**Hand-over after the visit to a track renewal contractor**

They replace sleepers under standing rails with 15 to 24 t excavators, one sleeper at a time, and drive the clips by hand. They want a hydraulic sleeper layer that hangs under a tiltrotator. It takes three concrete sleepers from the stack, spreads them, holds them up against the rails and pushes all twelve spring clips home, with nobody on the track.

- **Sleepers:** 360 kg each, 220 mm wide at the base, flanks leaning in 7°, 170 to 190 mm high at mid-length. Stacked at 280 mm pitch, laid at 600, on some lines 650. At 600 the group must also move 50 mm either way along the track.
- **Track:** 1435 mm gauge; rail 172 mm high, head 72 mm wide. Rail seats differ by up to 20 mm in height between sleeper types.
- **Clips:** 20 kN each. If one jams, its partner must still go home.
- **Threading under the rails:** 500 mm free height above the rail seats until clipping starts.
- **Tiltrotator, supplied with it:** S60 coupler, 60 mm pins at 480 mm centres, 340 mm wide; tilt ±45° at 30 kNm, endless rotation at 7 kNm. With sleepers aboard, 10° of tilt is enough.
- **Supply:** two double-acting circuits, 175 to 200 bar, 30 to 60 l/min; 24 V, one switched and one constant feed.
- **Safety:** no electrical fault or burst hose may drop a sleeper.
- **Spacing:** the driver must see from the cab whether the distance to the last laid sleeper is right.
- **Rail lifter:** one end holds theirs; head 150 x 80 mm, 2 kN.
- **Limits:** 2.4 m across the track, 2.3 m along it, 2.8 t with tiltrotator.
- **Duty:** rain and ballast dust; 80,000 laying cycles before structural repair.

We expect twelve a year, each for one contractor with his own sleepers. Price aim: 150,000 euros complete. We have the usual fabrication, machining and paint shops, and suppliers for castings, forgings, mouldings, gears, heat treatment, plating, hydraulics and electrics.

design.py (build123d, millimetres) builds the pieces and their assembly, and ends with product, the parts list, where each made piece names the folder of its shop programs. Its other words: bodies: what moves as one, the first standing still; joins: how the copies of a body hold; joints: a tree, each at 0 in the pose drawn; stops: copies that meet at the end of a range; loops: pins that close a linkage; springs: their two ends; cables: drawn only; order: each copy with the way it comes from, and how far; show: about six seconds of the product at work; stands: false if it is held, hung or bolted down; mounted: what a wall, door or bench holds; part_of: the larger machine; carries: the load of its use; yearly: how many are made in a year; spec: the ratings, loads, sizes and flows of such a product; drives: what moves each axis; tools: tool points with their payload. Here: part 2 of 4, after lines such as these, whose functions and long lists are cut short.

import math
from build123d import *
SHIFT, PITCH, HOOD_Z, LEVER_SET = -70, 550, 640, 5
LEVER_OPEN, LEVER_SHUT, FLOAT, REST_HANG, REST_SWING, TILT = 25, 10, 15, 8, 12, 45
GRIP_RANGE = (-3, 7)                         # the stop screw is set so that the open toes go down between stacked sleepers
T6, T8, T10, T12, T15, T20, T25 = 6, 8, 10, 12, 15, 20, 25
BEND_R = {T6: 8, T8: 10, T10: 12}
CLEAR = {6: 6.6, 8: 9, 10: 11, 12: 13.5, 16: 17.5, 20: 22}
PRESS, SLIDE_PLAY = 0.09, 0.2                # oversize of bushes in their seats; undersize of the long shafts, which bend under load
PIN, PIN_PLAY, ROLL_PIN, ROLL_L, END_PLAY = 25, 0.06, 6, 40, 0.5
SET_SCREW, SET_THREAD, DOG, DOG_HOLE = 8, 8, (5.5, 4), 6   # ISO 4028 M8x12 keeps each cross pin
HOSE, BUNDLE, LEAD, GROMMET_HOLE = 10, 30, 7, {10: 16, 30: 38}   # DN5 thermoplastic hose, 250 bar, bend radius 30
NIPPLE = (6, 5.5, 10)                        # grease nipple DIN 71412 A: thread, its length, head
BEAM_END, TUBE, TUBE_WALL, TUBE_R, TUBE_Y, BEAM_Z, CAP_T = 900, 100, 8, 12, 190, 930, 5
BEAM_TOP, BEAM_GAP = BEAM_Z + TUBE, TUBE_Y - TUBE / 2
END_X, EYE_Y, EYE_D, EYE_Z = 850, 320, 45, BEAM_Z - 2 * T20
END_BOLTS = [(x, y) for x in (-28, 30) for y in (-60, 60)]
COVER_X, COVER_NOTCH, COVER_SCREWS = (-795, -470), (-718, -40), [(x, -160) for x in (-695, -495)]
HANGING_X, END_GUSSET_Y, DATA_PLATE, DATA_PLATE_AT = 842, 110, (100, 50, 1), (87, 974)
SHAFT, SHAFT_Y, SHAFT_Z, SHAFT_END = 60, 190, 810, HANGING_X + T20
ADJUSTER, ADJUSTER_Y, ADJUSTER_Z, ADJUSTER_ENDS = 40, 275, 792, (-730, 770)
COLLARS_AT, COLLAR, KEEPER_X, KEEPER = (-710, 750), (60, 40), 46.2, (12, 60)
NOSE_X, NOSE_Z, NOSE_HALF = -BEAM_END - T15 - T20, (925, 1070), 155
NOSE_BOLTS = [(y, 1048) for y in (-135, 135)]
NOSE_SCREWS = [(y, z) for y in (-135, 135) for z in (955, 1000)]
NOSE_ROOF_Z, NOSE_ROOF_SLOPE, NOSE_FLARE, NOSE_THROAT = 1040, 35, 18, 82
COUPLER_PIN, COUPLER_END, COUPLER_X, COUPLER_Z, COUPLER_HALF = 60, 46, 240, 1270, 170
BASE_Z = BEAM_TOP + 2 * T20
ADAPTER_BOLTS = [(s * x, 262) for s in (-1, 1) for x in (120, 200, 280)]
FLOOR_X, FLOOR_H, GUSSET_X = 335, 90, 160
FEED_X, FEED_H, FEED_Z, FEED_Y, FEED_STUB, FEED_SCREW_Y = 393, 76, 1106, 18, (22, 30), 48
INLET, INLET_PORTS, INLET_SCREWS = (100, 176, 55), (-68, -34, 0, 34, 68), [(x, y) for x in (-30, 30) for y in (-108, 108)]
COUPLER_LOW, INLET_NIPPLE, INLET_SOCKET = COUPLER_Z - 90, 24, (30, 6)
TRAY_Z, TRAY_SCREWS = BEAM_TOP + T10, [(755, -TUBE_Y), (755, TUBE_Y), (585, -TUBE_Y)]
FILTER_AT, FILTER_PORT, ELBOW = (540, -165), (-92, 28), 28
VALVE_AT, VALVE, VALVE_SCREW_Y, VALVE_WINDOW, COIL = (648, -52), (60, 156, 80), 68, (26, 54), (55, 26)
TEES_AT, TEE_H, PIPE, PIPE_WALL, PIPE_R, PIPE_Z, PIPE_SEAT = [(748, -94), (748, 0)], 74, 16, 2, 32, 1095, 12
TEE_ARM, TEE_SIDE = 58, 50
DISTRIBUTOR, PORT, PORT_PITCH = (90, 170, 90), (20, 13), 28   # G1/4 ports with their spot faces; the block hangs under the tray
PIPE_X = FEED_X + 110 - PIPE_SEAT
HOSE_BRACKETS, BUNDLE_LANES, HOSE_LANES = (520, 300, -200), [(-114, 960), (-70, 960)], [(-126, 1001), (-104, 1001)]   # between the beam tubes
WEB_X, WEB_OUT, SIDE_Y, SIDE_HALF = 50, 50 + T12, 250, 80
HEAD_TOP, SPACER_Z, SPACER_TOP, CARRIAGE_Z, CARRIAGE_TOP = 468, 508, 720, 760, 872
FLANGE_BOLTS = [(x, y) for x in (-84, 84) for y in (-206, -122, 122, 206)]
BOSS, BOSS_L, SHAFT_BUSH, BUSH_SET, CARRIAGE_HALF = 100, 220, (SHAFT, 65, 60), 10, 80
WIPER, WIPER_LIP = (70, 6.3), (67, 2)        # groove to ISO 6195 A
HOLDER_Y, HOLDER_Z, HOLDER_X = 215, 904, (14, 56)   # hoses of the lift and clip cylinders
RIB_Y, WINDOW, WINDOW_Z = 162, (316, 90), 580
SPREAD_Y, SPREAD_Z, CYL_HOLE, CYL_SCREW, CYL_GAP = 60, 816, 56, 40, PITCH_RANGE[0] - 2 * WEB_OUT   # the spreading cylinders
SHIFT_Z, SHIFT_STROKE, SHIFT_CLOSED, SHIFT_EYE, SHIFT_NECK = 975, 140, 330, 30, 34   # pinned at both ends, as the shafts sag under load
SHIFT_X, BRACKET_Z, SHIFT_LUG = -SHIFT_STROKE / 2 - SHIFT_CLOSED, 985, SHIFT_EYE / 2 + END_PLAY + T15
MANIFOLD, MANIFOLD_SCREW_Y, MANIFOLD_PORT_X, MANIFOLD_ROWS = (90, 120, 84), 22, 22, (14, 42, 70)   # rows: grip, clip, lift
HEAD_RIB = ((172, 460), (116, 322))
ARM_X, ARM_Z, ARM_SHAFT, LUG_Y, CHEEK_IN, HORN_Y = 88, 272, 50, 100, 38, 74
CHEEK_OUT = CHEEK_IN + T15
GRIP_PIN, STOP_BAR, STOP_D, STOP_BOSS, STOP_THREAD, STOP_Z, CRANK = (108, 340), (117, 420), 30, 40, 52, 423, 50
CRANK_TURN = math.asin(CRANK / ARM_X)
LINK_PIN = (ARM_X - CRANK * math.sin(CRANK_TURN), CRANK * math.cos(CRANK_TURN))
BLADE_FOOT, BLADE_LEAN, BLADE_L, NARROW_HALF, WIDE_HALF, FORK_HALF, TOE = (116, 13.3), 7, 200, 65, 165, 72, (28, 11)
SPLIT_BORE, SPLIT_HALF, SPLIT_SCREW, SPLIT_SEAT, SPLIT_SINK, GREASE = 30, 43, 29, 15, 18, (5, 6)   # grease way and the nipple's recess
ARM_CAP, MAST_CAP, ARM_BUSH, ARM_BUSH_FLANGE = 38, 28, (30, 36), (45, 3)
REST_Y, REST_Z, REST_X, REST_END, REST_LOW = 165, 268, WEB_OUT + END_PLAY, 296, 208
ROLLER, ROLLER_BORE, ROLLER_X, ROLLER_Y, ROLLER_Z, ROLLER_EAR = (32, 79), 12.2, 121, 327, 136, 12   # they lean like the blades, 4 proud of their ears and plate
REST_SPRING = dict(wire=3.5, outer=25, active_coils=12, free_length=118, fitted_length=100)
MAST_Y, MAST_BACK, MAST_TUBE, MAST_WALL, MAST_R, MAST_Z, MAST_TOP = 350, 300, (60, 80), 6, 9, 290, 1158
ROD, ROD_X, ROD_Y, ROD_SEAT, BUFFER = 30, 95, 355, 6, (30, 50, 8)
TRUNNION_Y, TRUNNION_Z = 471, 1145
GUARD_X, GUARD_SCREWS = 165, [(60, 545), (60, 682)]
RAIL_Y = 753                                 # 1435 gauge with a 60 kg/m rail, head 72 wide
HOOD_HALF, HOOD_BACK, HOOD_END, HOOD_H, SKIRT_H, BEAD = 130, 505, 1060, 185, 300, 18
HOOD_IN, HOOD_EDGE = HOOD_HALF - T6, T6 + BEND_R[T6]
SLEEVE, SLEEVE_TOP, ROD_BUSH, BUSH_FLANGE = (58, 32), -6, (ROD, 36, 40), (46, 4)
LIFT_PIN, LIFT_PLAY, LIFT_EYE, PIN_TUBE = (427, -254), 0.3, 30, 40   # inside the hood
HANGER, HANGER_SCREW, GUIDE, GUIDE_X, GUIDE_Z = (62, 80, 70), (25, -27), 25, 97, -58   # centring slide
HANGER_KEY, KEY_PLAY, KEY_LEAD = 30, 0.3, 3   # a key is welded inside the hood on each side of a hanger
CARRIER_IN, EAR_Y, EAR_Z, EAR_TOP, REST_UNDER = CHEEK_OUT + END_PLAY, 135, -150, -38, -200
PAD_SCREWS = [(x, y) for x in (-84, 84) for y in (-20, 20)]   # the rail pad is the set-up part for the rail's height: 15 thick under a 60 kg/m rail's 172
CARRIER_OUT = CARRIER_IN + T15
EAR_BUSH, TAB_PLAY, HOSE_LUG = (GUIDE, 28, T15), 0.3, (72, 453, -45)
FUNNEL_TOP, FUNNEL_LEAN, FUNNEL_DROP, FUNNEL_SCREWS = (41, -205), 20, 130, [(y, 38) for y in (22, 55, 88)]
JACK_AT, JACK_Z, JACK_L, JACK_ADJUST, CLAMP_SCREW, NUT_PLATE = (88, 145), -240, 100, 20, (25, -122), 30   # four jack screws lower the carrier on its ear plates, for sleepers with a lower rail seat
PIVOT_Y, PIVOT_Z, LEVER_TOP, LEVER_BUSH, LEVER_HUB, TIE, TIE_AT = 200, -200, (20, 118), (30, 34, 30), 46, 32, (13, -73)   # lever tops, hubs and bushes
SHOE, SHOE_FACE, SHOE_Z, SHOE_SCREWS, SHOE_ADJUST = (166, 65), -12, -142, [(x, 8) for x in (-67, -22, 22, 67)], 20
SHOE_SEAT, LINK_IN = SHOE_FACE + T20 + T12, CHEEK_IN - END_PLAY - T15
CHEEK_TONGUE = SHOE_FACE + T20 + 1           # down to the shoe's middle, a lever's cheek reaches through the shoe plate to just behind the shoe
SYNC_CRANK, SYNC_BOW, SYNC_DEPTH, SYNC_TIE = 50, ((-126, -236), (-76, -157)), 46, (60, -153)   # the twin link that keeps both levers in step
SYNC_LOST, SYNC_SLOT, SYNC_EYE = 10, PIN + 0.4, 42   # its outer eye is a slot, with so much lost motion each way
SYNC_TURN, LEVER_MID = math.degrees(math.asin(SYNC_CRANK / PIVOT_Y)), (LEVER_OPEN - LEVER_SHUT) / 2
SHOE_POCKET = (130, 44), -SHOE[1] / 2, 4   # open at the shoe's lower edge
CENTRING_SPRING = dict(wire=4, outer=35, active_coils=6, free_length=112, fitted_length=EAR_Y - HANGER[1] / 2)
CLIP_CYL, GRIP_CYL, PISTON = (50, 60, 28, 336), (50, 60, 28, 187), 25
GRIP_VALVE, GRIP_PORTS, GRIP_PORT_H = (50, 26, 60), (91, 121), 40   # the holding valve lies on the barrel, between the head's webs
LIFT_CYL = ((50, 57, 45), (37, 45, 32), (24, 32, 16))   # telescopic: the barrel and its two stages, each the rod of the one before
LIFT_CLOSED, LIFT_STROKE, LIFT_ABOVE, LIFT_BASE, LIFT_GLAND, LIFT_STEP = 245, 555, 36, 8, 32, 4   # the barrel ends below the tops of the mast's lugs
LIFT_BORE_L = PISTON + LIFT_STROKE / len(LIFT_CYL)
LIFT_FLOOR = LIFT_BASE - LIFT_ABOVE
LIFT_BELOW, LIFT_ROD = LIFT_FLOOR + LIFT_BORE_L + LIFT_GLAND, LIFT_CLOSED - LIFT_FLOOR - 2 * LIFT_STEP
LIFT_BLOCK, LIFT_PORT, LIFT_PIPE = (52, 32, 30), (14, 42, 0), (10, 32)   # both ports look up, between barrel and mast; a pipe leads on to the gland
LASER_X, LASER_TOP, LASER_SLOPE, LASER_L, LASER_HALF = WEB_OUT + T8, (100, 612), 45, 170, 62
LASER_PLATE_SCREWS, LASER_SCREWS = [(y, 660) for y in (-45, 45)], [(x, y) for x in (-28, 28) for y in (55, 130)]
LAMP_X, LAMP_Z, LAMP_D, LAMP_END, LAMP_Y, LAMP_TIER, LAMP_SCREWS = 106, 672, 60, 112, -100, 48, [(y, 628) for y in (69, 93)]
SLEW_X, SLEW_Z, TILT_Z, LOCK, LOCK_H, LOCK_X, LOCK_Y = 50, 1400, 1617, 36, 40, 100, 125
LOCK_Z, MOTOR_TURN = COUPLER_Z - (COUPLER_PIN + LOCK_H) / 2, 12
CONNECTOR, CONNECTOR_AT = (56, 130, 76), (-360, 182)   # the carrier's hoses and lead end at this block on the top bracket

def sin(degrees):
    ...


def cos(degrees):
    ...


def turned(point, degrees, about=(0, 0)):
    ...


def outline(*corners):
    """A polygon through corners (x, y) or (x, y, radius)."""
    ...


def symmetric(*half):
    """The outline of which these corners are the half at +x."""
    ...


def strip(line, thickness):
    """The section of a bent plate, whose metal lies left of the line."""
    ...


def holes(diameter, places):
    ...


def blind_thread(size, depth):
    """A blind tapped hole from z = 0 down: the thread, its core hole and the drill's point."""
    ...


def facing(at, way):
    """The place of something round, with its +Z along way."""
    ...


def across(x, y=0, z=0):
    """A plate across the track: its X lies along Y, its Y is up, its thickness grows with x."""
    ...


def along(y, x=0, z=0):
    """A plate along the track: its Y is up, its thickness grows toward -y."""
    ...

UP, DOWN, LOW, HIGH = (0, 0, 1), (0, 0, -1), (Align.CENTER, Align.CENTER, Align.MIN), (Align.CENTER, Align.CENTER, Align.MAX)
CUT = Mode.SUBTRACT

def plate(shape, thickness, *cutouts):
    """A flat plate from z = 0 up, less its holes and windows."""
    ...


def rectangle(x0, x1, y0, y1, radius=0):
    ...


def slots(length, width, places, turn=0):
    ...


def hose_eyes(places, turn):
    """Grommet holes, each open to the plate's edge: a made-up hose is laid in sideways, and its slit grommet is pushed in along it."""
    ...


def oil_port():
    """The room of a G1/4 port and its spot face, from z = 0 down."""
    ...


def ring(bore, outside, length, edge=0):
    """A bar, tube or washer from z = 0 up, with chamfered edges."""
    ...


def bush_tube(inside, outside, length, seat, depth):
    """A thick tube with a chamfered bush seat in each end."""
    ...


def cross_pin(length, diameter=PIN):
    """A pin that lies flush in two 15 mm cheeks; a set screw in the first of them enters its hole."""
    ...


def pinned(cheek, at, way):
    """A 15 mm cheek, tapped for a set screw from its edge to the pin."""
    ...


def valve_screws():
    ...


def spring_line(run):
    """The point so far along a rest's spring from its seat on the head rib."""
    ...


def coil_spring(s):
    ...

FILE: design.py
def make_right_guard():
    """Its foot lies on z = 0 with Y up; its face rises at x = GUARD_X."""
    edge, top, low = T8 + BEND_R[T8], 710, 290
    tabs = [c for x, z in GUARD_SCREWS for c in ((78, z - 16), (x - 16, z - 16, 6), (x - 16, z + 16, 6), (78, z + 16))]
    with BuildPart() as part:
        add(plate(outline((GUARD_X - edge, top), (GUARD_X - edge, low), (78, low + 50), *tabs, (78, top)), T8, holes(CLEAR[12], GUARD_SCREWS)))
        with BuildSketch(Plane.XZ.offset(-top)):
            add(strip([(GUARD_X - edge - 1, 0), (GUARD_X, 0), (GUARD_X, edge + 1)], T8))
        extrude(amount=top - low)
        with BuildSketch(Plane.YZ.offset(GUARD_X - T8)):
            add(outline((top, edge), (top, 140, 20), (255, 140, 20), (255, 55, 15), (low, edge + 6), (low, edge)))
            add(slots(76, 36, [(460, 85)]), mode=CUT)
        extrude(amount=T8)
    return part.part


def make_left_guard():
    return mirror(make_right_guard(), Plane.YZ)


# ================================================================ hood
def make_hood():
    """Top, sides and end in one plate."""
    flat = HOOD_END - HOOD_EDGE
    side = outline((ROD_Y, -HOOD_EDGE), (HOOD_END - T6 - 0.5, -HOOD_EDGE), (HOOD_END - T6 - 0.5, 9 - HOOD_H), (flat, -HOOD_H), (800, -HOOD_H, 80), (745, 13 - HOOD_H, 80),
                   (675, 13 - HOOD_H, 15), (668, -HOOD_H), (ROD_Y, -HOOD_H))
    with BuildPart() as part:
        with BuildSketch(Plane.XZ.offset(-flat)):
            add(strip([(HOOD_HALF, -HOOD_EDGE - 1), (HOOD_HALF, 0), (-HOOD_HALF, 0), (-HOOD_HALF, -HOOD_EDGE - 1)], T6))
        extrude(amount=flat - HOOD_BACK)
        with BuildSketch(Plane.YZ.offset(HOOD_IN), Plane.YZ.offset(-HOOD_HALF)):
            add(side)
            add(holes(CLEAR[10], [(RAIL_Y + s * HANGER_SCREW[0], HANGER_SCREW[1]) for s in (-1, 1)]), mode=CUT)
            add(holes(20, [(RAIL_Y + s * HANGER_SCREW[0], -122) for s in (-1, 1)]), mode=CUT)
            add(holes(10, [(RAIL_Y + s * 137, -122) for s in (-1, 1)]), mode=CUT)
        extrude(amount=T6)
        with BuildSketch(Plane.YZ):
            add(strip([(HOOD_END, -HOOD_EDGE - 1), (HOOD_END, 0), (flat - 1, 0)], T6))
        extrude(amount=HOOD_HALF - HOOD_EDGE, both=True)
        with BuildSketch(Plane.XZ.offset(-HOOD_END)):
            add(rectangle(-HOOD_IN, HOOD_IN, 8 - HOOD_H, -HOOD_EDGE))
            add(slots(56, 32, [(0, -66)], 90), mode=CUT)
        extrude(amount=T6)
        with BuildSketch():
            add(slots(315, 45, [(0, 683)], 90))
            add(slots(42, 18, [(x, RAIL_Y + s * HANGER_SCREW[0]) for x in (-81, 81) for s in (-1, 1)]))
        extrude(amount=-T6, mode=CUT)
    return part.part


def make_hood_skirt():  # welded on, as the brake can't fold so deep a channel
    shape = outline((ROD_Y, -HOOD_H), (ROD_Y, -SKIRT_H, 10), (610, -SKIRT_H, 30), (668, -HOOD_H))
    return plate(shape, T6, holes(PIN + 1, [LIFT_PIN]), holes(22, [(614, -228)]))


def make_hood_bead():
    return ring(0, BEAD, 2 * HOOD_HALF)


def make_hood_rib():
    shape = outline((HOOD_IN, 376), (HOOD_IN, HOOD_BACK + 10), (64, HOOD_BACK + 10), (82, 450, 60), (82, 376))
    return plate(shape, T8, holes(SLEEVE[0], [(ROD_X, ROD_Y)]))


def make_hose_lug():
    x, _, z = HOSE_LUG
    top = -HOOD_EDGE - T8
    return plate(outline((x - 14, top), (x - 14, z - 16, 10), (HOOD_IN, z - 16), (HOOD_IN, top)), T6, hose_eyes([(x, z)], 180))


def make_guide_sleeve():
    return bush_tube(SLEEVE[1], SLEEVE[0], SKIRT_H + SLEEVE_TOP, ROD_BUSH[1], ROD_BUSH[2] + 1)


def make_rod_bush():
    with BuildPart() as part:
        Cylinder((ROD_BUSH[1] + PRESS) / 2, ROD_BUSH[2], align=HIGH)
        Cylinder(BUSH_FLANGE[0] / 2, BUSH_FLANGE[1], align=LOW)
        Hole(ROD_BUSH[0] / 2)
        chamfer(part.edges().filter_by(GeomType.CIRCLE).group_by(SortBy.RADIUS)[0], 0.5)
    return part.part


def make_pin_tube():
    with BuildPart() as part:
        add(ring(PIN, PIN_TUBE, HOOD_IN - LIFT_EYE / 2 - 1, 1))
        with Locations(facing((0, 0, 30), (0, 1, 0))):
            Hole(ROLL_PIN / 2)
    return part.part


def make_lift_pin():
    with BuildPart() as part:
        add(ring(0, PIN - LIFT_PLAY, 140, 1))
        with Locations(facing((0, 0, 140 / 2 + LIFT_EYE / 2 + 1 + 30), (0, 1, 0))):
            Hole(ROLL_PIN / 2)
    return part.part


def make_hanger():
    """It holds a centring rod by its middle. Its bore lies along Z; x = 0 is the face on the hood's side."""
    bore = (GUIDE_X - HOOD_IN, GUIDE_Z)
    with BuildPart() as part:
        add(plate(rectangle(-HANGER[0], 0, -HOOD_EDGE - HANGER[2], -HOOD_EDGE), HANGER[1], holes(GUIDE, [bore])))
        with Locations(*[facing((0, HANGER_SCREW[1], HANGER[1] / 2 + s * HANGER_SCREW[0]), (1, 0, 0)) for s in (-1, 1)]):
            add(blind_thread(10, 22), mode=CUT)
        with Locations(facing((*bore, HANGER[1] / 2), (0, 1, 0))):
            Cylinder(SET_SCREW / 2, 50, align=LOW, mode=CUT)
    return part.part


def make_hanger_key():
    """Two of them keep a hanger from turning on its screws when only one shoe pushes. The edge at x = 0 faces the hanger and has no weld."""
    half = HANGER[2] / 2
    return plate(outline((KEY_LEAD, -half), (HANGER_KEY, -half), (HANGER_KEY, half), (KEY_LEAD, half), (0, half - KEY_LEAD), (0, KEY_LEAD - half)), T8)


# ================================================================ carrier and clip levers
def on_funnel(run, depth):
    """The carrier's point so far down a funnel's face and so deep behind it."""
    return turned((FUNNEL_TOP[0] + depth, FUNNEL_TOP[1] - run), FUNNEL_LEAN, FUNNEL_TOP)


def make_carrier_side():
    """Its outer edges lie just in front of the shoes when the clips are home."""
    foot, stop, top = FUNNEL_TOP[1] - FUNNEL_DROP + T8 + 0.5, HANGER[1] / 2 + FLOAT, REST_UNDER + T12
    home = lambda z: PIVOT_Y - 1 + (SHOE_FACE + (z - PIVOT_Z) * sin(LEVER_SHUT)) / cos(LEVER_SHUT)
    throat = lambda z: FUNNEL_TOP[0] + (19.3 + (FUNNEL_TOP[1] - z) * sin(FUNNEL_LEAN)) / cos(FUNNEL_LEAN)
    shape = symmetric((stop, -88, 3), (stop, -50), (EAR_Y, -50, 10), (EAR_Y, PIVOT_Z + 36, 15), (PIVOT_Y + 38, PIVOT_Z + 36, 35), (PIVOT_Y + 38, -238, 36), (home(-246), -246, 25), (home(foot), foot),
                      (throat(foot), foot), (throat(top), top))
    side = plate(shape, T15, holes(LEVER_BUSH[0], [(-PIVOT_Y, PIVOT_Z), (PIVOT_Y, PIVOT_Z)]), holes(10, [(s * y, z) for y, z in (on_funnel(*c) for c in FUNNEL_SCREWS) for s in (-1, 1)]),
                 slots(CLEAR[12] + JACK_ADJUST, CLEAR[12], [(s * CLAMP_SCREW[0], CLAMP_SCREW[1] + JACK_ADJUST / 2) for s in (-1, 1)], 90))  # slots of the height setting
    return pinned(side, (PIVOT_Y, PIVOT_Z), (1, 0))


def make_carrier_ear():
    """Its bush slides on the centring rod; a jack screw bears on its lower edge."""
    shape = outline((CARRIER_OUT, EAR_Z), (104, EAR_Z, 6), (120, -85, 20), (120, EAR_TOP + 2, 15), (CARRIER_OUT, EAR_TOP + 2, 5))
    return plate(shape, T15, holes(EAR_BUSH[1], [(GUIDE_X, GUIDE_Z)]))


def make_ear_plate():
    """It joins two ears, and is clamped to the carrier's slotted side; its screws stay in line with the hood's holes at every height of the carrier."""
    y, z = CLAMP_SCREW
    shape = symmetric((EAR_Y, -88), (EAR_Y, EAR_Z), (70, EAR_Z), (50, EAR_Z - 12, 10))
    return plate(shape, T12, holes(CLEAR[12], [(-y, z), (y, z)]))


def make_nut_plate():
    """It takes both clamp screws, behind the carrier's side."""
    y = CLAMP_SCREW[0]
    return plate(slots(2 * y + NUT_PLATE, NUT_PLATE, [(0, 0)]), T12, holes(12, [(-y, 0), (y, 0)]))


def make_rail_rest():
    return plate(rectangle(-97, 97, -52, 52, 8), T12, holes(CLEAR[8], PAD_SCREWS))


def make_rail_pad():
    """It lies on the rail's head, and keeps the funnels' feet 52 above the rail's base, clear of clip and shoulder."""
    return plate(rectangle(-97, 97, -35, 35, 6), T15, holes(8, PAD_SCREWS))


def make_funnel():
    """Its face lies on z = 0 with Y running down it; two tabs and a foot are folded up."""
    apex, half, edge = FUNNEL_DROP / cos(FUNNEL_LEAN), CARRIER_OUT + TAB_PLAY + T8, T8 + BEND_R[T8]
    toe = lambda run: (apex + run * sin(FUNNEL_LEAN), run * cos(FUNNEL_LEAN))
    with BuildPart() as part:
        with BuildSketch(Plane.YZ):
            add(strip([(0, 0), (apex, 0), toe(60)], T8))
        extrude(amount=half - edge, both=True)
        with BuildSketch(Plane((0, *toe(0)), (1, 0, 0), (0, -cos(FUNNEL_LEAN), sin(FUNNEL_LEAN)))):
            add(rectangle(-85, 85, 18, 60))
        extrude(amount=T8)
        with BuildSketch(Plane.XZ.offset(-104)):
            add(strip([(-half, 54), (-half, 0), (half, 0), (half, 54)], T8))
        extrude(amount=104)
        with Locations(*[facing((0, y, z), (1, 0, 0)) for y, z in FUNNEL_SCREWS]):
            Hole(CLEAR[10] / 2)
    return part.part


def make_jack_block():
    x, y = JACK_AT
    return plate(outline((CARRIER_OUT, y - 28), (x + 6, y - 28), (x + 18, y - 14), (x + 18, y + 14), (x + 6, y + 28), (CARRIER_OUT, y + 28)), T25, holes(16, [JACK_AT]))


def make_centring_rod():
    half = EAR_Y + T15 + FLOAT + 2
    with BuildPart() as part:
        Cylinder((GUIDE - PIN_PLAY) / 2, 2 * half)
        chamfer(part.edges().filter_by(GeomType.CIRCLE), 1)
        with Locations(facing((0, 0, 0), (0, 1, 0))):
            Hole(DOG_HOLE / 2)
    return part.part


def make_centring_spring():
    return coil_spring(CENTRING_SPRING)


def sync_pins():
    """On a lever: the outer one carries the link above its pivot, the inner one below. Both cranks are square to the link at mid-swing."""
    return turned((0, SYNC_CRANK), SYNC_TURN - LEVER_MID), turned((0, -SYNC_CRANK), -SYNC_TURN - LEVER_MID)


def sync_eyes():
    """The same two pins in the carrier."""
    (y0, z0), (y1, z1) = (turned(pin, -LEVER_SET) for pin in sync_pins())
    return (PIVOT_Y + y0, PIVOT_Z + z0), (-PIVOT_Y - y1, PIVOT_Z + z1)


def sync_slope():
    """Of the line through both pins, along which the slot lies."""
    (y0, z0), (y1, z1) = sync_eyes()
    return math.degrees(math.atan2(z0 - z1, y0 - y1))


def make_clip_link():
    """Bowed over the rail pad's rest; two of them, tied together, make both levers open."""
    outer, inner = sync_eyes()
    with BuildSketch() as shape:
        with BuildLine():
            FilletPolyline(inner, *SYNC_BOW, outer, radius=45)
            offset(amount=SYNC_DEPTH / 2)
        make_face()
        add(slots(2 * SYNC_LOST + SYNC_EYE, SYNC_EYE, [outer], sync_slope()))
    return plate(shape.sketch, T15, holes(PIN, [inner]), slots(2 * SYNC_LOST + PIN, SYNC_SLOT, [outer], sync_slope()))


def make_link_tie():
    return ring(0, 30, 2 * LINK_IN)


def make_lever_cheek():
    """About its pivot; +X points away from the rail. The notch for the shoe has a round corner; the shoe plate is welded only along its back, away from this edge."""
    step, (upper, lower) = SHOE_Z + (SHOE[1] + SHOE_ADJUST) / 2 + 5, sync_pins()
    shape = outline((SHOE_SEAT, -170), (52, -146, 20), (52, 30, 100), (LEVER_TOP[0] + 28, 144, 23), (LEVER_TOP[0] - 22, 144, 23), (-34, 55, 40), (-45, -55, 30), (-24, step, 6),
                    (CHEEK_TONGUE, step, 8), (CHEEK_TONGUE, SHOE_Z), (SHOE_SEAT, SHOE_Z))
    cheek = plate(shape, T15, holes(LEVER_HUB + 0.3, [(0, 0)]), holes(PIN, [LEVER_TOP, upper, lower]), holes(TIE + 0.3, [TIE_AT]))
    for at, way in ((LEVER_TOP, (0, 1)), (upper, (-1, 1)), (lower, (-1, 0))):
        cheek = pinned(cheek, at, way)
    return cheek


def make_lever_hub():
    """It holds a bush in each end, and grease between them."""
    with BuildPart() as part:
        add(ring(LEVER_BUSH[1], LEVER_HUB, 2 * CHEEK_OUT, 1))
        with Locations(facing((0, 0, CHEEK_OUT), (1, 0, 0))):
            Cylinder(NIPPLE[0] / 2, LEVER_HUB, align=LOW, mode=CUT)
    return part.part


def make_lever_tie():
    return ring(0, TIE, 2 * CHEEK_OUT)


def make_shoe_plate():
    """The slots give the shoe its height adjustment; two notches take the cheeks' tongues."""
    notches = [rectangle(s * (CHEEK_IN - TAB_PLAY), s * (CHEEK_OUT + TAB_PLAY), 0, SHOE[1]) for s in (-1, 1)]
    return plate(rectangle(-SHOE[0] / 2, SHOE[0] / 2, -28, SHOE[1] / 2, 6), T12, slots(CLEAR[10] + SHOE_ADJUST, CLEAR[10], SHOE_SCREWS, 90), *notches)


def make_shoe():
    """The pocket in its face takes the heel of the clip, 17 to 39 above the rail's base and well below the funnel's foot."""
    with BuildPart() as part:
        add(plate(rectangle(-SHOE[0] / 2, SHOE[0] / 2, -SHOE[1] / 2, SHOE[1] / 2, 6), T20, holes(10, SHOE_SCREWS)))
        with BuildSketch(Plane.XY.offset(T20)):
            add(slots(*SHOE_POCKET[0], [(0, SHOE_POCKET[1])]))
        extrude(amount=-SHOE_POCKET[2], mode=CUT)
    return part.part


def make_pivot_pin():
    return cross_pin(2 * CARRIER_OUT, LEVER_BUSH[0])


# ================================================================ laser kit
def make_laser_plate():
    return plate(outline((108, 612, 8), (75, 612, 8), (75, 550, 8), (-75, 550, 8), (-75, 700, 8), (108, 700, 8)), T8, holes(CLEAR[10], LASER_PLATE_SCREWS), holes(6, LAMP_SCREWS))


def make_laser_hood():
    """Its roof lies on z = 0 with Y running down the slope; the cheeks reach back to the plate."""
    edge, back = T6 + BEND_R[T6], (LASER_TOP[0] - LASER_X) / cos(LASER_SLOPE)
    with BuildPart() as part:
        with BuildSketch(Plane.XZ.offset(-LASER_L)):
            add(strip([(-LASER_HALF, edge + 1), (-LASER_HALF, 0), (LASER_HALF, 0), (LASER_HALF, edge + 1)], T6))
        extrude(amount=LASER_L)
        with BuildSketch(Plane.YZ.offset(-LASER_HALF), Plane.YZ.offset(LASER_HALF - T6)):
            add(outline((0, edge), (LASER_L, edge), (LASER_L, 62, 8), (62 - back, 62), (28 - back, 28), (0, 20)))
        extrude(amount=T6)
        with Locations(*[(x, y, T6) for x, y in LASER_SCREWS]):
            Hole(CLEAR[6] / 2, T6)
    return part.part


def make_rangefinder():
    with BuildPart() as part:
        with Locations((0, 95, 0)):
            Box(76, 110, 46, align=LOW)
        fillet(part.edges().filter_by(Axis.Y), 3)
        with Locations(facing((0, 150, 23), (0, 1, 0))):
            Hole(14, 3)
        with Locations(*[facing((x, y, 0), DOWN) for x, y in LASER_SCREWS]):
            Hole(6 / 2, 12)
    return part.part


def make_lamp_base():
    """Its foot lies on z = 0; the tower points along -X."""
    high = LAMP_X - LASER_X
    with BuildPart() as part:
        add(plate(rectangle(58, 104, 616, LAMP_Z + 12, 4), T10, holes(CLEAR[6], LAMP_SCREWS)))
        with Locations(facing((LAMP_END, LAMP_Z, high), (-1, 0, 0))):
            add(ring(0, LAMP_D, LAMP_END - LAMP_Y - 3 * LAMP_TIER, 4))
    return part.part


def make_lamp_cap():
    return ring(0, LAMP_D, 14, 2.5)


def make_lamp_tier():
    return ring(0, LAMP_D, LAMP_TIER, 2.5)


# ================================================================ bought cylinders
def ports(radius, places):
    """Hose ports on +Y of a barrel."""
    with BuildPart() as part:
        with Locations(*[facing((0, radius - 4, z), (0, 1, 0)) for z in places]):
            Cylinder(9, 20, align=LOW)
    return part.part


def eye_barrel(bore, outside, rod, closed, width=2 * CHEEK_IN - 1, neck=17, ported=True):
    """Its eye lies along X at the origin."""
    end = closed - 38
    with BuildPart() as part:
        Cylinder(22, width, rotation=(0, 90, 0))
        Cylinder(13, neck, align=LOW)
        with Locations((0, 0, neck)):
            add(ring(0, outside, end - neck, 3))
        if ported:
            add(ports(outside / 2, (70, end - 30)))
        with Locations((0, 0, neck + 13)):
            Cylinder(bore / 2, end - neck - 35, align=LOW, mode=CUT)
            Cylinder(rod / 2 + 0.05, end, align=LOW, mode=CUT)
        Cylinder(PIN / 2, width + 1, rotation=(0, 90, 0), mode=CUT)
    return part.part


def make_grip_barrel():
    """Its holding valve has one port on each side."""
    middle = sum(GRIP_PORTS) / 2
    with BuildPart() as part:
        with Locations((0, GRIP_CYL[1] / 2 - 4, middle)):
            Box(*GRIP_VALVE, align=(Align.CENTER, Align.MIN, Align.CENTER))
        with Locations(*[facing((s * GRIP_VALVE[0] / 2, GRIP_PORT_H, z), (s, 0, 0)) for s, z in zip((-1, 1), GRIP_PORTS)]):
            add(oil_port(), mode=CUT)
        add(eye_barrel(*GRIP_CYL, ported=False))
    return part.part


def eye_rod(bore, rod, length, width):
    """Its eye lies along X at the origin, its piston at -Z."""
    with BuildPart() as part:
        Cylinder(20, width, rotation=(0, 90, 0))
        Cylinder(rod / 2, length, align=HIGH)
        with Locations((0, 0, -length)):
            Cylinder(bore / 2 - 0.05, PISTON, align=LOW)
        Cylinder(PIN / 2, width + rod, rotation=(0, 90, 0), mode=CUT)
    return part.part


def make_lift_barrel():  # the trunnion cylinders of the masts
    """Its trunnions lie along X at the origin; the stages leave at +Z, and its ports lie on +Y."""
    bore, outside, stage = LIFT_CYL[0]
    x, y, z = LIFT_PORT
    with BuildPart() as part:
        with Locations((0, 0, -LIFT_ABOVE)):
            add(ring(0, outside, LIFT_ABOVE + LIFT_BELOW, 2))
        Cylinder(20, MAST_TUBE[0] - 1, rotation=(0, 90, 0))
        Cylinder(SPLIT_BORE / 2 - 0.05, MAST_TUBE[0] + 2 * T25 - 8, rotation=(0, 90, 0))
        with Locations((0, y + PORT[0] / 2 + 2, z)):
            Box(*LIFT_BLOCK, align=(Align.CENTER, Align.MAX, Align.MIN))
        with Locations((0, LIFT_PIPE[1], z)):
            Cylinder(LIFT_PIPE[0] / 2, LIFT_BELOW - LIFT_GLAND - z, align=LOW)
        with Locations(*[facing((s * x, y, z), DOWN) for s in (-1, 1)]):
            add(oil_port(), mode=CUT)
        with Locations((0, 0, LIFT_FLOOR)):
            Cylinder(bore / 2, LIFT_BORE_L, align=LOW, mode=CUT)
            Cylinder(stage / 2 + 0.05, LIFT_ABOVE + LIFT_BELOW, align=LOW, mode=CUT)
    return part.part


def lift_stage(k):  # its wall has an oil way from behind its piston to its gland
    """Its piston stands on z = 0; the next stage closes onto the ring in its foot."""
    bore, outside, rod = LIFT_CYL[k]
    length = LIFT_STEP + LIFT_BORE_L + LIFT_GLAND
    with BuildPart() as part:
        add(ring(0, outside, length, 1))
        Cylinder(LIFT_CYL[k - 1][0] / 2 - 0.05, PISTON, align=LOW)
        Cylinder(rod / 2 + 0.05, length, align=LOW, mode=CUT)
        with Locations((0, 0, LIFT_STEP)):
            Cylinder(bore / 2, LIFT_BORE_L, align=LOW, mode=CUT)
    return part.part


def cylinder_flange():
    return plate(rectangle(-31, 31, -CYL_SCREW - 12, CYL_SCREW + 12, 10), T15, holes(CLEAR[10], [(0, -CYL_SCREW), (0, CYL_SCREW)]))

def flange_barrel(bore, outside, rod, stroke):
    """Its front flange stands on z = 0; both ports are in the head."""
    with BuildPart() as part:
        add(cylinder_flange())
        add(ring(0, 50, 45, 2))
        with Locations((0, 0, -stroke - 50)):
            add(ring(0, outside, stroke + 55, 2))
        with Locations((0, 0, -stroke - 40)):
            Cylinder(bore / 2, stroke + 45, align=LOW, mode=CUT)
            Cylinder(rod / 2 + 0.05, stroke + 100, align=LOW, mode=CUT)
    return part.part


def flange_rod(bore, rod, stroke):
    """Its end flange stands on z = 0, its piston at +Z."""
    with BuildPart() as part:
        add(cylinder_flange())
        Cylinder(rod / 2, CYL_GAP + stroke + 35, align=LOW)
        with Locations((0, 0, CYL_GAP + stroke + 5)):
            Cylinder(bore / 2 - 0.05, 30, align=LOW)
    return part.part


def shoulder_screw(shoulder, length, size, thread, head):
    """ISO 7379: the head bears on z = 0."""
    with BuildPart() as part:
        add(ring(0, *head, 0.8))
        Cylinder(shoulder / 2 - 0.03, length, align=HIGH)
        Cylinder(size / 2, length + thread, align=HIGH)
        with BuildSketch(Plane.XY.offset(head[1])):
            RegularPolygon(shoulder / 4, 6, major_radius=False)
        extrude(amount=-head[1] / 2, mode=CUT)
    return part.part


# ================================================================ bought tiltrotator
def socket_plug(diameter):
    """The room round a flush screw plug and in its socket, from z = 0 down."""
    with BuildPart() as room:
        with BuildSketch():
            Circle(diameter / 2 + 3)
            Circle(diameter / 2, mode=CUT)
            RegularPolygon(diameter / 5, 6)
        extrude(amount=-6)
    return room.part


def make_coupler():
    """S60 coupler on the slewing spindle, about the middle between its pins."""
    r, inner, spindle, half, hook = COUPLER_PIN / 2 + 0.1, COUPLER_X - COUPLER_PIN / 2 - 0.1, SLEW_Z - COUPLER_Z, COUPLER_HALF - 1, 140
    side = outline((-376, 104, 15), (-260, 124, 120), (-150, 124, 40), (-95, 62, 40), (300, 58, 10), (300, r), (inner, r, r - 1), (inner, -2), (inner - 18, COUPLER_LOW - COUPLER_Z), (-250, COUPLER_LOW - COUPLER_Z, 60),
                   (-365, -62, 15), (-380, -r, 8), (-inner, -r, r - 1), (-inner, r, r - 1), (-352, r), (-382, 62))
    with BuildPart() as part:
        with BuildSketch(Plane.XZ):
            add(side)
        extrude(amount=half, both=True)
        with BuildSketch(Plane.XZ.offset(hook), Plane.XZ.offset(-COUPLER_HALF)):  # the hooks are narrower than the body
            add(outline((-400, -100), (-300, -100), (-300, 72, 40), (-200, 72, 60), (-150, 56), (-60, 64), (-60, 140), (-400, 140)))
        extrude(amount=COUPLER_HALF - hook, mode=CUT)
        with Locations((-310, 0, 0)):
            Box(200, 190, 260, mode=CUT)
        with Locations((SLEW_X, 0, 55)):
            Box(300, 2 * hook - 4, 24, align=LOW)
            Cylinder(168, spindle - 56, align=LOW)
            Cylinder(140, spindle - 20, align=LOW)
        with Locations((SLEW_X, 0, spindle + 30)):
            Cylinder(180, 30, align=LOW)
        bosses = [(150, 64), (-135, 88)]
        with Locations(*[facing((x, s * (hook - 20), z), (0, s, 0)) for x, z in bosses for s in (-1, 1)]):
            Cylinder(22, 38, align=LOW)
        with Locations(*[facing((x, s * y, z), (0, s, 0)) for x, y, z in [(-135, half, 20), (35, half, 14), *[(x, hook + 18, z) for x, z in bosses]] for s in (-1, 1)]):
            add(socket_plug(32), mode=CUT)
        with Locations(*[facing((LOCK_X, y, LOCK_Z - COUPLER_Z), (1, 0, 0)) for y in (-LOCK_Y, LOCK_Y)]):
            Cylinder(LOCK / 2, 120, align=LOW, mode=CUT)
        with Locations(*[(300, y, 58) for y in (-60, 40, 90)]):
            Box(24, 10, 30, mode=CUT)
        with Locations(*[(270, y, 60) for y in (-110, 110)]):
            Hole(3, 10)
        with Locations(*[facing((SLEW_X, y, COUPLER_LOW - COUPLER_Z), DOWN) for y in INLET_PORTS]):  # its half of the automatic coupling, fed by the swivel
            Hole(INLET_SOCKET[0] / 2, INLET_SOCKET[1])
    return part.part


def make_lock_plunger():
    """A forked wedge on two guide bars; it slides along +Z, under the rear pin."""
    back, web, tip = 112, 180, 228
    with BuildPart() as part:
        with BuildSketch(Plane.XZ):
            add(symmetric((160, back), (160, tip, 12), (90, tip, 12), (70, web, 25)))
        extrude(amount=LOCK_H / 2, both=True)
        with BuildSketch(Plane.YZ.offset(-COUPLER_HALF)):
            for s in (-1, 1):
                add(outline((s * LOCK_H / 2, web - 15), (s * LOCK_H / 2, tip), (s * 8, tip)))
        extrude(amount=2 * COUPLER_HALF, mode=CUT)
        with Locations((-LOCK_Y, 0), (LOCK_Y, 0)):
            Cylinder(LOCK / 2, back, align=LOW)
    return part.part


def make_rotator_housing():
    """Worm housing with the tilt actuator on top, about the slewing ring's underside."""
    axis, front, back = TILT_Z - SLEW_Z, 300 - SLEW_X, -270 - SLEW_X
    motor = Plane((0, 0, 0), (-sin(MOTOR_TURN), -cos(MOTOR_TURN), 0), (-cos(MOTOR_TURN), sin(MOTOR_TURN), 0))
    with BuildPart() as part:
        add(ring(0, 470, 95, 6))
        with BuildSketch(Plane.YZ.offset(back)):
            add(symmetric((140, 90, 10), (172, 130, 20), (172, axis + 110, 50), (90, axis + 165, 50)))
        extrude(amount=front - back)
        with Locations(facing((back, 0, axis), (-1, 0, 0))):  # thrust collar
            Cylinder(78, 4.8, align=LOW)
        with Locations(facing((front, 0, axis), (1, 0, 0))):
            Cylinder(112, 8, align=LOW)
            Cylinder(78, 21.8, align=LOW)
            with PolarLocations(92, 14):
                Cylinder(10, 20, align=LOW)
        with BuildSketch(motor.offset(-226)):  # motor cover
            add(outline((100, 102), (262, 102, 6), (268, 205, 6), (190, 287, 6), (100, 287)))
        extrude(amount=246)
        with BuildSketch(motor.offset(20)):  # its wing over the motor's valve
            add(outline((170, 108), (262, 108), (265, 162, 10), (170, 162)))
        extrude(amount=95)
        with BuildSketch(motor.offset(-226)):  # the seam between its roof and its end
            add(outline((258, 203), (262, 207), (190, 281), (186, 277)))
        extrude(amount=6, mode=CUT)
        with Locations(*[motor.location * facing((176, 287, z), (0, 1, 0)) for z in (-205, -150, -40, 5)]):  # cover screws
            add(socket_plug(10), mode=CUT)
        for x, reach in ((200, 282), (-105, 290)):  # guards at the cover's ends
            with BuildSketch(Plane.YZ.offset(x)):
                add(outline((-160, 92), (-222, 92), (-reach, 185), (-205, 280), (-160, 280)))
            extrude(amount=25)
        with Locations(facing((225, -262, 185), (1, 0, 0))):
            Hole(4, 12)
        with BuildSketch(Plane.YZ.offset(back)):  # hose shroud
            add(outline((-160, 110), (-202, 145, 10), (-219, 197, 10), (-200, 320, 10), (-160, 330)))
        extrude(amount=45)
        with Locations((-185, -212, 128)):  # valve block with its coil and plugs
            Box(70, 120, 90)
        with Locations((-185, -235, 170)):
            Cylinder(24, 55, align=LOW)
            Cylinder(14, 64, align=LOW)
        with Locations(*[facing((x, -272, 98), (0, -1, 0)) for x in (-205, -165)]):
            Cylinder(10, 12, align=LOW)
        with BuildLine() as guard:  # tube guard
            FilletPolyline((-40, -200, 70), (-68, -282, 70), (-242, -282, 70), (-242, -150, 70), (-150, -120, 70), radius=35)
        with BuildSketch(Plane(guard.wire() @ 0, z_dir=guard.wire() % 0)):
            Circle(10)
        sweep(path=guard.wire())
        with Locations(facing((236, -16, 38), (1, 0, 0)), facing((226, -172, 156), (0, -1, 0)), facing((front, -122, 134), (1, 0, 0))):  # oil plugs
            add(socket_plug(30), mode=CUT)
        with Locations(*[facing((front, y, 102), (1, 0, 0)) for y in (-98, 20)]):
            Hole(5, 12)
        with Locations(*[facing((x, -160, z), (0, -1, 0)) for x, z in ((190, axis + 110), (-150, axis + 60))]):
            Cylinder(10, 18, align=LOW)
        Cylinder(140.2, 60, align=LOW, mode=CUT)
        with Locations((0, 0, 29.8)):
            Cylinder(180.2, 30.4, align=LOW, mode=CUT)
        with Locations(facing((0, 0, axis), (1, 0, 0))):
            Hole(60.2)
    return part.part


def make_tilt_bracket():
    """Top bracket with the tilt shaft, about the tilt axis."""
    yoke = symmetric((55, -92, 60), (105, 20, 40), (195, 75, 15), (195, 258))
    cheek = outline((-335, 233), (322, 233), (322, 62), (420, 80, 20), (625, 185, 55), (560, 290, 55), (150, 330, 100), (-120, 470, 70), (-335, 400, 70))
    with BuildPart() as part:
        with BuildSketch(Plane.YZ.offset(322), Plane.YZ.offset(-335)):
            add(yoke)
        extrude(amount=60)
        with Locations((23, 0, 233)):
            Box(660, 380, 25, align=LOW)
        with Locations((CONNECTOR_AT[0], 0, CONNECTOR_AT[1])):
            Box(*CONNECTOR, align=LOW)
        with BuildSketch(Plane.XZ.offset(160), Plane.XZ.offset(-196)):
            add(cheek)
            add(holes(60, [(510, 205), (-150, 375)]), mode=CUT)
        extrude(amount=36)
        with Locations(*[facing((510, s * 196, 205), (0, s, 0)) for s in (-1, 1)]):
            add(ring(60, 130, 12))
        with Locations(facing((-300, 0, 0), (1, 0, 0))):
            Cylinder(60, 660, align=LOW)
        with Locations(facing((382, 0, 0), (1, 0, 0))):
            Cylinder(90, 18, align=LOW)
        with Locations(facing((400, 0, 0), (1, 0, 0))):
            add(ring(24, 44, 8))
            with PolarLocations(46, 10):
                add(ring(10, 21, 12))
            with PolarLocations(76, 6):
                Hole(5, 6)
    return part.part


# ================================================================ standard parts
def pressed_bush(bore, seat, length):
    return ring(bore, seat + PRESS, length, 0.5)


def socket_screw(size, length):
    head = {6: 10, 8: 13, 10: 16, 12: 18, 16: 24}[size]
    with BuildPart() as part:
        Cylinder(head / 2, size, align=LOW)
        chamfer(part.edges().sort_by(Axis.Z)[-1], size / 10)
        Cylinder(size / 2, length, align=HIGH)
        with BuildSketch(Plane.XY.offset(size)):
            RegularPolygon({6: 5, 8: 6, 10: 8, 12: 10, 16: 14}[size] / 2, 6, major_radius=False)
        extrude(amount=-0.55 * size, mode=CUT)
    return part.part


def button_screw(size, length):
    with BuildPart() as part:
        Cone(0.875 * size, 0.45 * size, 0.55 * size, align=LOW)
        Cylinder(size / 2, length, align=HIGH)
        with BuildSketch(Plane.XY.offset(0.55 * size)):
            RegularPolygon(0.3 * size, 6, major_radius=False)
        extrude(amount=-0.3 * size, mode=CUT)
    return part.part


ACROSS_FLATS = {8: 13, 10: 16, 12: 18, 16: 24, 20: 30}


def hex_bolt(size, length):
    with BuildPart() as part:
        with BuildSketch():
            RegularPolygon(ACROSS_FLATS[size] / 2, 6, major_radius=False)
        extrude(amount={8: 5.3, 10: 6.4, 12: 7.5, 16: 10, 20: 12.5}[size])
        Cylinder(size / 2, length, align=HIGH)
    return part.part


def hex_nut(size, thin=False):
    with BuildPart() as part:
        with BuildSketch():
            RegularPolygon(ACROSS_FLATS[size] / 2, 6, major_radius=False)
            Circle(size / 2, mode=CUT)
        extrude(amount=size / 2 if thin else {12: 10.8, 16: 14.8}[size])
    return part.part


def plain_screw(size, length):
    with BuildPart() as part:
        Cylinder(size / 2, length, align=HIGH)
        with BuildSketch():
            RegularPolygon(size / 4, 6, major_radius=False)
        extrude(amount=-size / 2, mode=CUT)
    return part.part


def dog_screw():
    with BuildPart() as part:
        add(plain_screw(SET_SCREW, SET_THREAD))
        with Locations((0, 0, -SET_THREAD)):
            Cylinder(DOG[0] / 2, DOG[1], align=HIGH)
    return part.part


def grease_nipple():
    size, thread, head = NIPPLE
    with BuildPart() as part:
        with BuildSketch():
            RegularPolygon(3.5, 6, major_radius=False)
        extrude(amount=3)
        with BuildSketch(Plane.XZ):
            Polygon((0, -thread), (size / 2, -thread), (size / 2, 3), (2.4, 5.5), (3.25, 7), (2, head), (0, head), align=None)
        revolve(axis=Axis.Z)
    return part.part


def grommet(bore):
    """It is pushed from above into a 6 mm plate that stands on z = 0."""
    hole = GROMMET_HOLE[bore] / 2
    with BuildPart() as part:
        with BuildSketch(Plane.XZ):
            Polygon((bore / 2, -3), (hole - 0.5, -3), (hole + 1.2, 0), (hole, 0), (hole, T6), (hole + 2.5, T6), (hole + 2.5, T6 + 3), (bore / 2, T6 + 3), align=None)
        revolve(axis=Axis.Z)
    return part.part


# ================================================================ where the copies lie
HALF, HERE, OUT, BACK = Rot(0, 0, 180), Location(), (1, 0, 0), (-1, 0, 0)
SIGNS = (-1, 1)


def both(*places):
    """These places, and the same turned half round."""
    return [*places, *[HALF * p for p in places]]


def on_edge(start, end, normal):
    """A 10 mm rib that stands on the line from start to end, its Y along normal."""
    way = (Vector(end) - Vector(start)).normalized()
    return Plane(start, way, way.cross(Vector(normal))).location * Pos(0, 0, -T10 / 2)


def aimed(start, end, pivot=(1, 0, 0)):
    return Plane(start, pivot, Vector(end) - Vector(start)).location


def cap_screws(caps):
    return [c * facing((SPLIT_SEAT, s * SPLIT_SCREW, T25 / 2), OUT) for c in caps for s in SIGNS]


def cap_nipples(caps, depth):
    return [c * facing((depth - GREASE[1], 0, T25 / 2), OUT) for c in caps]


def flange_screws(flanges):
    return [f * Pos(0, s * CYL_SCREW, T15) for f in flanges for s in SIGNS]


def set_screw(pin, diameter=PIN, at=T15 / 2):
    """The set screw of a cross pin, on the pin's +Y."""
    return pin * facing((0, (diameter - PIN_PLAY) / 2 + SET_THREAD, at), (0, 1, 0))


TOOL = [HERE]
SECTIONS = [TOOL[0] * Pos(SHIFT + k * PITCH, 0, 0) for k in (-1, 0, 1)]
ENDS = [SECTIONS[2], SECTIONS[0] * HALF]
SIDES = [section * side for section in SECTIONS for side in (HALF, HERE)]
HOODS = [side * Pos(0, 0, HOOD_Z) for side in SIDES]
CARRIERS = [hood * Pos(0, RAIL_Y, 0) for hood in HOODS]
LEVERS = [carrier * side * Pos(0, PIVOT_Y, PIVOT_Z) * Rot(-LEVER_SET, 0, 0) for carrier in CARRIERS for side in (HERE, HALF)]

BLADE = Plane((BLADE_FOOT[0], 0, BLADE_FOOT[1]), (0, 1, 0), (cos(BLADE_LEAN), 0, sin(BLADE_LEAN))).location
FUNNEL = Plane((0, *FUNNEL_TOP), (1, 0, 0), (0, cos(FUNNEL_LEAN), sin(FUNNEL_LEAN))).location
LASER_HOOD = Plane((LASER_TOP[0], 0, LASER_TOP[1]), (0, 1, 0), (-sin(LASER_SLOPE), 0, -cos(LASER_SLOPE))).location
ARM_CAPS = both(along(LUG_Y + T25, ARM_X, ARM_Z), along(-LUG_Y, ARM_X, ARM_Z))
MAST_CAPS = [across(x, TRUNNION_Y, TRUNNION_Z) for x in (MAST_TUBE[0] / 2, -MAST_TUBE[0] / 2 - T25)]
BRACKET_PIN, POST_PIN = along(SHIFT_LUG, SHIFT_X, BRACKET_Z), along(SHIFT_LUG, 0, SHIFT_Z)
SHIFT_PINS = (SHIFT_X, 0, BRACKET_Z), (SHIFT, 0, SHIFT_Z)
SHIFT_BARREL = aimed(*SHIFT_PINS, (0, 1, 0))
BOSS_ENDS = [Pos(0, s * SHAFT_Y, 0) * end * across(BOSS_L / 2, 0, SHAFT_Z) for s in SIGNS for end in (HERE, HALF)]
HOLDERS = both(along(HOLDER_Y + T6 / 2, 0, HOLDER_Z))
HOSE_LUGS = [Pos(0, HOSE_LUG[1], 0) * side * along(T6 / 2) for side in (HALF, HERE)]
CENTRING_RODS = both(along(0, GUIDE_X, GUIDE_Z))
EARS = both(along(EAR_Y + T15), along(-EAR_Y))
SPREAD_BARRELS = both(across(WEB_OUT, SPREAD_Y, SPREAD_Z))
SPREAD_ROD = HALF * across(WEB_OUT, -SPREAD_Y, SPREAD_Z)
COLLARS = [across(x - COLLAR[1] / 2, s * ADJUSTER_Y, ADJUSTER_Z) * (HERE if s > 0 else HALF) for x in COLLARS_AT for s in SIGNS]
ARM_PINS = both(along(CHEEK_OUT, *GRIP_PIN) * Rot(0, 0, -90))
STUBS = [[HALF * along(-CHEEK_IN, -s * LINK_PIN[0], ARM_Z + s * LINK_PIN[1]), along(-CHEEK_IN, s * LINK_PIN[0], ARM_Z + s * LINK_PIN[1]) * HALF] for s in (1, -1)]
GRIP_LINKS = [along(y, 0, ARM_Z) * Rot(0, 0, math.degrees(CRANK_TURN)) for y in (CHEEK_OUT + END_PLAY + T12, -CHEEK_OUT - END_PLAY)]
STOP_X = turned(STOP_BAR, GRIP_RANGE[1], (ARM_X, ARM_Z))[0] - STOP_D / 2
PIVOT_PINS, LEVER_PIN = both(Plane((CARRIER_OUT, PIVOT_Y, PIVOT_Z), UP, BACK).location), across(-CHEEK_OUT, *LEVER_TOP)
CLIP_Y, CLIP_Z = turned((PIVOT_Y + LEVER_TOP[0], PIVOT_Z + LEVER_TOP[1]), -LEVER_SET, (PIVOT_Y, PIVOT_Z))
LINK_PINS = [across(-CHEEK_OUT, *at) * Rot(0, 0, turn) for at, turn in zip(sync_pins(), (45, 90))]
TRUNNION, LIFT_FOOT = (0, TRUNNION_Y, TRUNNION_Z), (0, LIFT_PIN[0], HOOD_Z + LIFT_PIN[1])
LIFT_BARREL = aimed(TRUNNION, LIFT_FOOT)
LIFT_OUT = (math.dist(TRUNNION, LIFT_FOOT) - LIFT_CLOSED) / len(LIFT_CYL)
LIFT_STAGES = [LIFT_BARREL * Pos(0, 0, LIFT_FLOOR + LIFT_OUT + k * (LIFT_STEP + LIFT_OUT)) for k in (0, 1)]
RODS = [(s * ROD_X, ROD_Y) for s in SIGNS]
ROLLERS = [Pos(s * ROLLER_X, ROLLER_Y, ROLLER_Z) * Rot(0, -s * BLADE_LEAN, 0) for s in SIGNS]
REST_OUT = REST_X + T12
RESTS = [side * Pos(0, REST_Y, REST_Z) * Rot(-REST_HANG, 0, 0) * Pos(0, -REST_Y, -REST_Z) for side in SIDES]
SPRING_TOP, SPRING_FOOT = spring_line(0), spring_line(REST_SPRING["fitted_length"])
SPRING_LINE = aimed((0, *SPRING_TOP), (0, *SPRING_FOOT))
INLET_AT = Pos(SLEW_X, 0, BASE_Z + FLOOR_H)


def numbered(body, count, each=1):
    return [f"{body} {k // each + 1}" for k in range(count)]


# Each block: the bodies, the frames that it is repeated in, and the places of its pieces in such a frame.
LAYOUT = [
    (["top bracket"], TOOL, {"Tilt bracket": [Pos(0, 0, TILT_Z)]}),
    (["rotator"], TOOL, {"Rotator housing": [Pos(SLEW_X, 0, SLEW_Z)]}),
    (["beam"], TOOL, {
        "Coupler": [Pos(0, 0, COUPLER_Z)],
        "Lock plunger": [across(LOCK_X, 0, LOCK_Z)],
        "Beam tube": [across(CAP_T - BEAM_END, s * TUBE_Y, BEAM_Z + TUBE / 2) for s in SIGNS],
        "Cross tube": both(along(BEAM_GAP, END_X, BEAM_Z + TUBE / 2)),
        "Beam cap": both(*[across(BEAM_END - CAP_T, s * TUBE_Y, BEAM_Z + TUBE / 2) for s in SIGNS]),
        "End pad": both(Pos(END_X, 0, BEAM_Z - T20)),
        "Adapter seat": [HALF * Pos(0, 0, BEAM_TOP), Pos(0, 0, BEAM_TOP)],
        "Nose flange": [across(NOSE_X + T15)],
        "Shift bracket": [across(SHIFT_X - SHIFT_NECK - T25)],
        "Bracket lug": [along(y, SHIFT_X, BRACKET_Z) for y in (SHIFT_LUG, T15 - SHIFT_LUG)],
        "Bracket pin": [BRACKET_PIN],
        "Bracket set screw": [set_screw(BRACKET_PIN)],
        "Hose bracket": [across(x - T6 / 2) for x in HOSE_BRACKETS],
        "Bundle grommet": [across(x - T6 / 2, *lane) for x in HOSE_BRACKETS for lane in BUNDLE_LANES],
        "Beam grommet": [across(x - T6 / 2, *lane) for x in HOSE_BRACKETS for lane in HOSE_LANES],
        "Hose cover": [Pos(0, 0, BEAM_TOP)],
        "Cover screw": [Pos(x, y, BEAM_TOP + T6) for x, y in COVER_SCREWS],
        "Eye plate": both(Pos(END_X, 0, EYE_Z)),
        "Hanging plate": both(across(HANGING_X)),
        "End gusset": both(*[along(s * END_GUSSET_Y + T10 / 2, SHAFT_END, EYE_Z) for s in SIGNS]),
        "Travel stop": both(*[along(s * END_GUSSET_Y + T20 / 2, HANGING_X, EYE_Z) for s in SIGNS]),
        "Data plate": [across(BEAM_END, *DATA_PLATE_AT)],
        "End screw": both(*[facing((END_X + x, y, EYE_Z), DOWN) for x, y in END_BOLTS]),
        "Slide shaft": [across(-SHAFT_END, s * SHAFT_Y, SHAFT_Z) for s in SIGNS],
        "Shaft washer": both(*[across(SHAFT_END, s * SHAFT_Y, SHAFT_Z) for s in SIGNS]),
        "Shaft bolt": both(*[across(SHAFT_END + T10, s * SHAFT_Y, SHAFT_Z) for s in SIGNS]),
        "Nose back": [across(NOSE_X)],
        "Nose floor": [Pos(NOSE_X, 0, NOSE_Z[0]) * Rot(0, 0, 90)],
        "Nose roof": [Plane((NOSE_X - T10 * sin(NOSE_ROOF_SLOPE), 0, NOSE_ROOF_Z), (0, 1, 0), (sin(NOSE_ROOF_SLOPE), 0, cos(NOSE_ROOF_SLOPE))).location],
        "Nose side": [Pos(NOSE_X, s * (NOSE_THROAT + T10), 0) * Rot(0, 0, 180 - s * NOSE_FLARE) * along(T10 * (s > 0)) for s in SIGNS],
        "Nose bolt": [facing((NOSE_X, y, z), BACK) for y, z in NOSE_BOLTS],
        "Nose nut": [across(-BEAM_END, y, z) for y, z in NOSE_BOLTS],
        "Nose screw": [facing((NOSE_X, y, z), BACK) for y, z in NOSE_SCREWS],
        "Adapter base": [Pos(0, 0, BASE_Z - T20)],
        "Adapter cheek": both(along(-COUPLER_HALF)),
        "Adapter floor": [Plane((0, 0, BASE_Z + FLOOR_H), (0, 1, 0), DOWN).location],
        "Coupler pin": [along(COUPLER_HALF + T25, s * COUPLER_X, COUPLER_Z) for s in SIGNS],
        "Adapter gusset": both(*[HALF * across(s * GUSSET_X - T15 / 2, COUPLER_HALF + T25, BASE_Z) for s in SIGNS]),
        "Feed guard": [HALF * across(-FEED_X, 0, BASE_Z)],
        "Adapter screw": both(*[Pos(x, y, BASE_Z) for x, y in ADAPTER_BOLTS]),
        "Adapter nut": both(*[facing((x, y, BEAM_TOP), DOWN) for x, y in ADAPTER_BOLTS]),
        "Feed block": [across(FEED_X, 0, FEED_Z)],
        "Feed screw": [across(FEED_X + T8, s * FEED_SCREW_Y, FEED_Z) for s in SIGNS],
        "Inlet block": [INLET_AT],
        "Inlet screw": [INLET_AT * Pos(x, y, T10) for x, y in INLET_SCREWS],
        "Feed union": [across(FEED_X + 48, s * FEED_Y, PIPE_Z) for s in SIGNS],
        "Feed pipe": [across(PIPE_X, -FEED_Y, PIPE_Z)],
        "Loop pipe": [Pos(0, 0, PIPE_Z)],
        "Valve tray": [Pos(0, 0, BEAM_TOP)],
        "Tray screw": [Pos(x, y, TRAY_Z) for x, y in TRAY_SCREWS],
        "Pressure filter": [Pos(*FILTER_AT, TRAY_Z)],
        "Selector valve": [Pos(*VALVE_AT, TRAY_Z)],
        "Distributor": [Pos(*VALVE_AT, BEAM_TOP)],
        "Valve screw": [Pos(x, y, TRAY_Z + VALVE[2]) for x, y in valve_screws()],
        "Coupling tee": [Pos(x, y, TRAY_Z) for x, y in TEES_AT],
        "Tee screw": [facing((x, y, BEAM_TOP), DOWN) for x, y in TEES_AT],
        "Tee plug": [facing((TEES_AT[0][0] + TEE_ARM, TEES_AT[0][1] + TEE_SIDE - PIPE_SEAT, PIPE_Z), (0, 1, 0))],
        "Quick coupling": [Pos(x, y, TRAY_Z + TEE_H) for x, y in TEES_AT]}),
    (["shift barrel"], TOOL, {"Shift barrel": [SHIFT_BARREL]}),
    (["shift rod"], TOOL, {"Shift rod": [SHIFT_BARREL * Pos(0, 0, math.dist(*SHIFT_PINS))]}),
    (numbered("section", 3), SECTIONS, {
        "Tapped flange": [Pos(0, 0, CARRIAGE_Z - T20), Pos(0, 0, HEAD_TOP)],
        "Slide boss": [across(-BOSS_L / 2, s * SHAFT_Y, SHAFT_Z) for s in SIGNS],
        "Shaft bush": [end * Pos(0, 0, -BUSH_SET - SHAFT_BUSH[2]) for end in BOSS_ENDS],
        "Wiper": [end * Pos(0, 0, -WIPER_LIP[1] - WIPER[1]) for end in BOSS_ENDS],
        "Carriage web": both(across(WEB_X)),
        "Carriage top": [Pos(0, 0, CARRIAGE_TOP)],
        "Hose holder": HOLDERS,
        "Holder grommet": [holder * Pos(s * x, 0, 0) for holder in HOLDERS for x in HOLDER_X for s in SIGNS],
        "Spacer flange": [Pos(0, 0, SPACER_Z - T20), Pos(0, 0, SPACER_TOP)],
        "Spacer web": both(across(WEB_X)),
        "Spacer side": both(along(T20 - SIDE_Y)),
        "Spacer rib": both(along(RIB_Y + T10, WEB_OUT, SPACER_Z), along(-RIB_Y, WEB_OUT, SPACER_Z)),
        "Section manifold": [Pos(0, 0, SPACER_Z)],
        "Manifold screw": [facing((0, s * MANIFOLD_SCREW_Y, SPACER_Z - T20), DOWN) for s in SIGNS],
        "Flange bolt": [facing((x, y, z), way) for z, way in ((SPACER_Z, UP), (SPACER_TOP, DOWN)) for x, y in FLANGE_BOLTS],
        "Head web": both(across(WEB_X)),
        "Head side": both(along(T20 - SIDE_Y)),
        "Head rib": both(*[on_edge(*[(WEB_OUT, s * y, z) for y, z in HEAD_RIB], OUT) for s in SIGNS]),
        "Arm lug": both(along(-LUG_Y, 0, ARM_Z)),
        "Arm cap": ARM_CAPS,
        "Arm cap screw": cap_screws(ARM_CAPS),
        "Arm nipple": cap_nipples(ARM_CAPS, ARM_CAP),
        "Arm bush": both(*[Plane((ARM_X, s * LUG_Y, ARM_Z), OUT, (0, s, 0)).location for s in (1, -1)]),
        "Stop boss": [across(-WEB_OUT, 0, STOP_Z)],
        "Stop screw": [across(STOP_X - 10, 0, STOP_Z)],
        "Stop nut": [across(WEB_OUT, 0, STOP_Z)]}),
    (["section 2"], SECTIONS[1:2], {
        "Shift post": [along(y, 0, SHIFT_Z) for y in (SHIFT_LUG, T15 - SHIFT_LUG)],
        "Post pin": [POST_PIN],
        "Post set screw": [set_screw(POST_PIN)],
        "Spread barrel": SPREAD_BARRELS,
        "Barrel screw": flange_screws(SPREAD_BARRELS),
        "Adjusting rod": [across(ADJUSTER_ENDS[0], s * ADJUSTER_Y, ADJUSTER_Z) for s in SIGNS],
        "Keeper pin": [facing((x, s * (ADJUSTER_Y - KEEPER[1] / 2), ADJUSTER_Z), (0, s, 0)) for s in SIGNS for x in (-KEEPER_X, KEEPER_X)],
        "Stop collar": COLLARS,
        "Collar screw": [c * facing((COLLAR[0] / 2, 0, COLLAR[1] / 2), OUT) for c in COLLARS]}),
    (["section 3", "section 1"], ENDS, {
        "Spread rod": [SPREAD_ROD],
        "Rod flange screw": flange_screws([SPREAD_ROD]),
        "Right guard": [along(-SIDE_Y - T15)],
        "Left guard": [HALF * along(-SIDE_Y - T15)],
        "Guard screw": [facing((x, s * (SIDE_Y + T15 + T8), z), (0, s, 0)) for s in SIGNS for x, z in GUARD_SCREWS]}),
    (["section 3"], SECTIONS[2:], {
        "Laser plate": [across(WEB_OUT)],
        "Laser plate screw": [across(LASER_X, y, z) for y, z in LASER_PLATE_SCREWS],
        "Laser hood": [LASER_HOOD],
        "Rangefinder": [LASER_HOOD * Pos(0, 0, T6)],
        "Laser screw": [LASER_HOOD * facing((x, y, 0), DOWN) for x, y in LASER_SCREWS],
        "Lamp base": [across(LASER_X)],
        "Lamp screw": [across(LASER_X + T10, y, z) for y, z in LAMP_SCREWS],
        "Amber lamp": [facing((LAMP_X, LAMP_Y + k * LAMP_TIER, LAMP_Z), (0, 1, 0)) for k in (0, 2)],
        "Lamp cap": [facing((LAMP_X, LAMP_Y, LAMP_Z), (0, -1, 0))],
        "Green lamp": [facing((LAMP_X, LAMP_Y + LAMP_TIER, LAMP_Z), (0, 1, 0))]}),
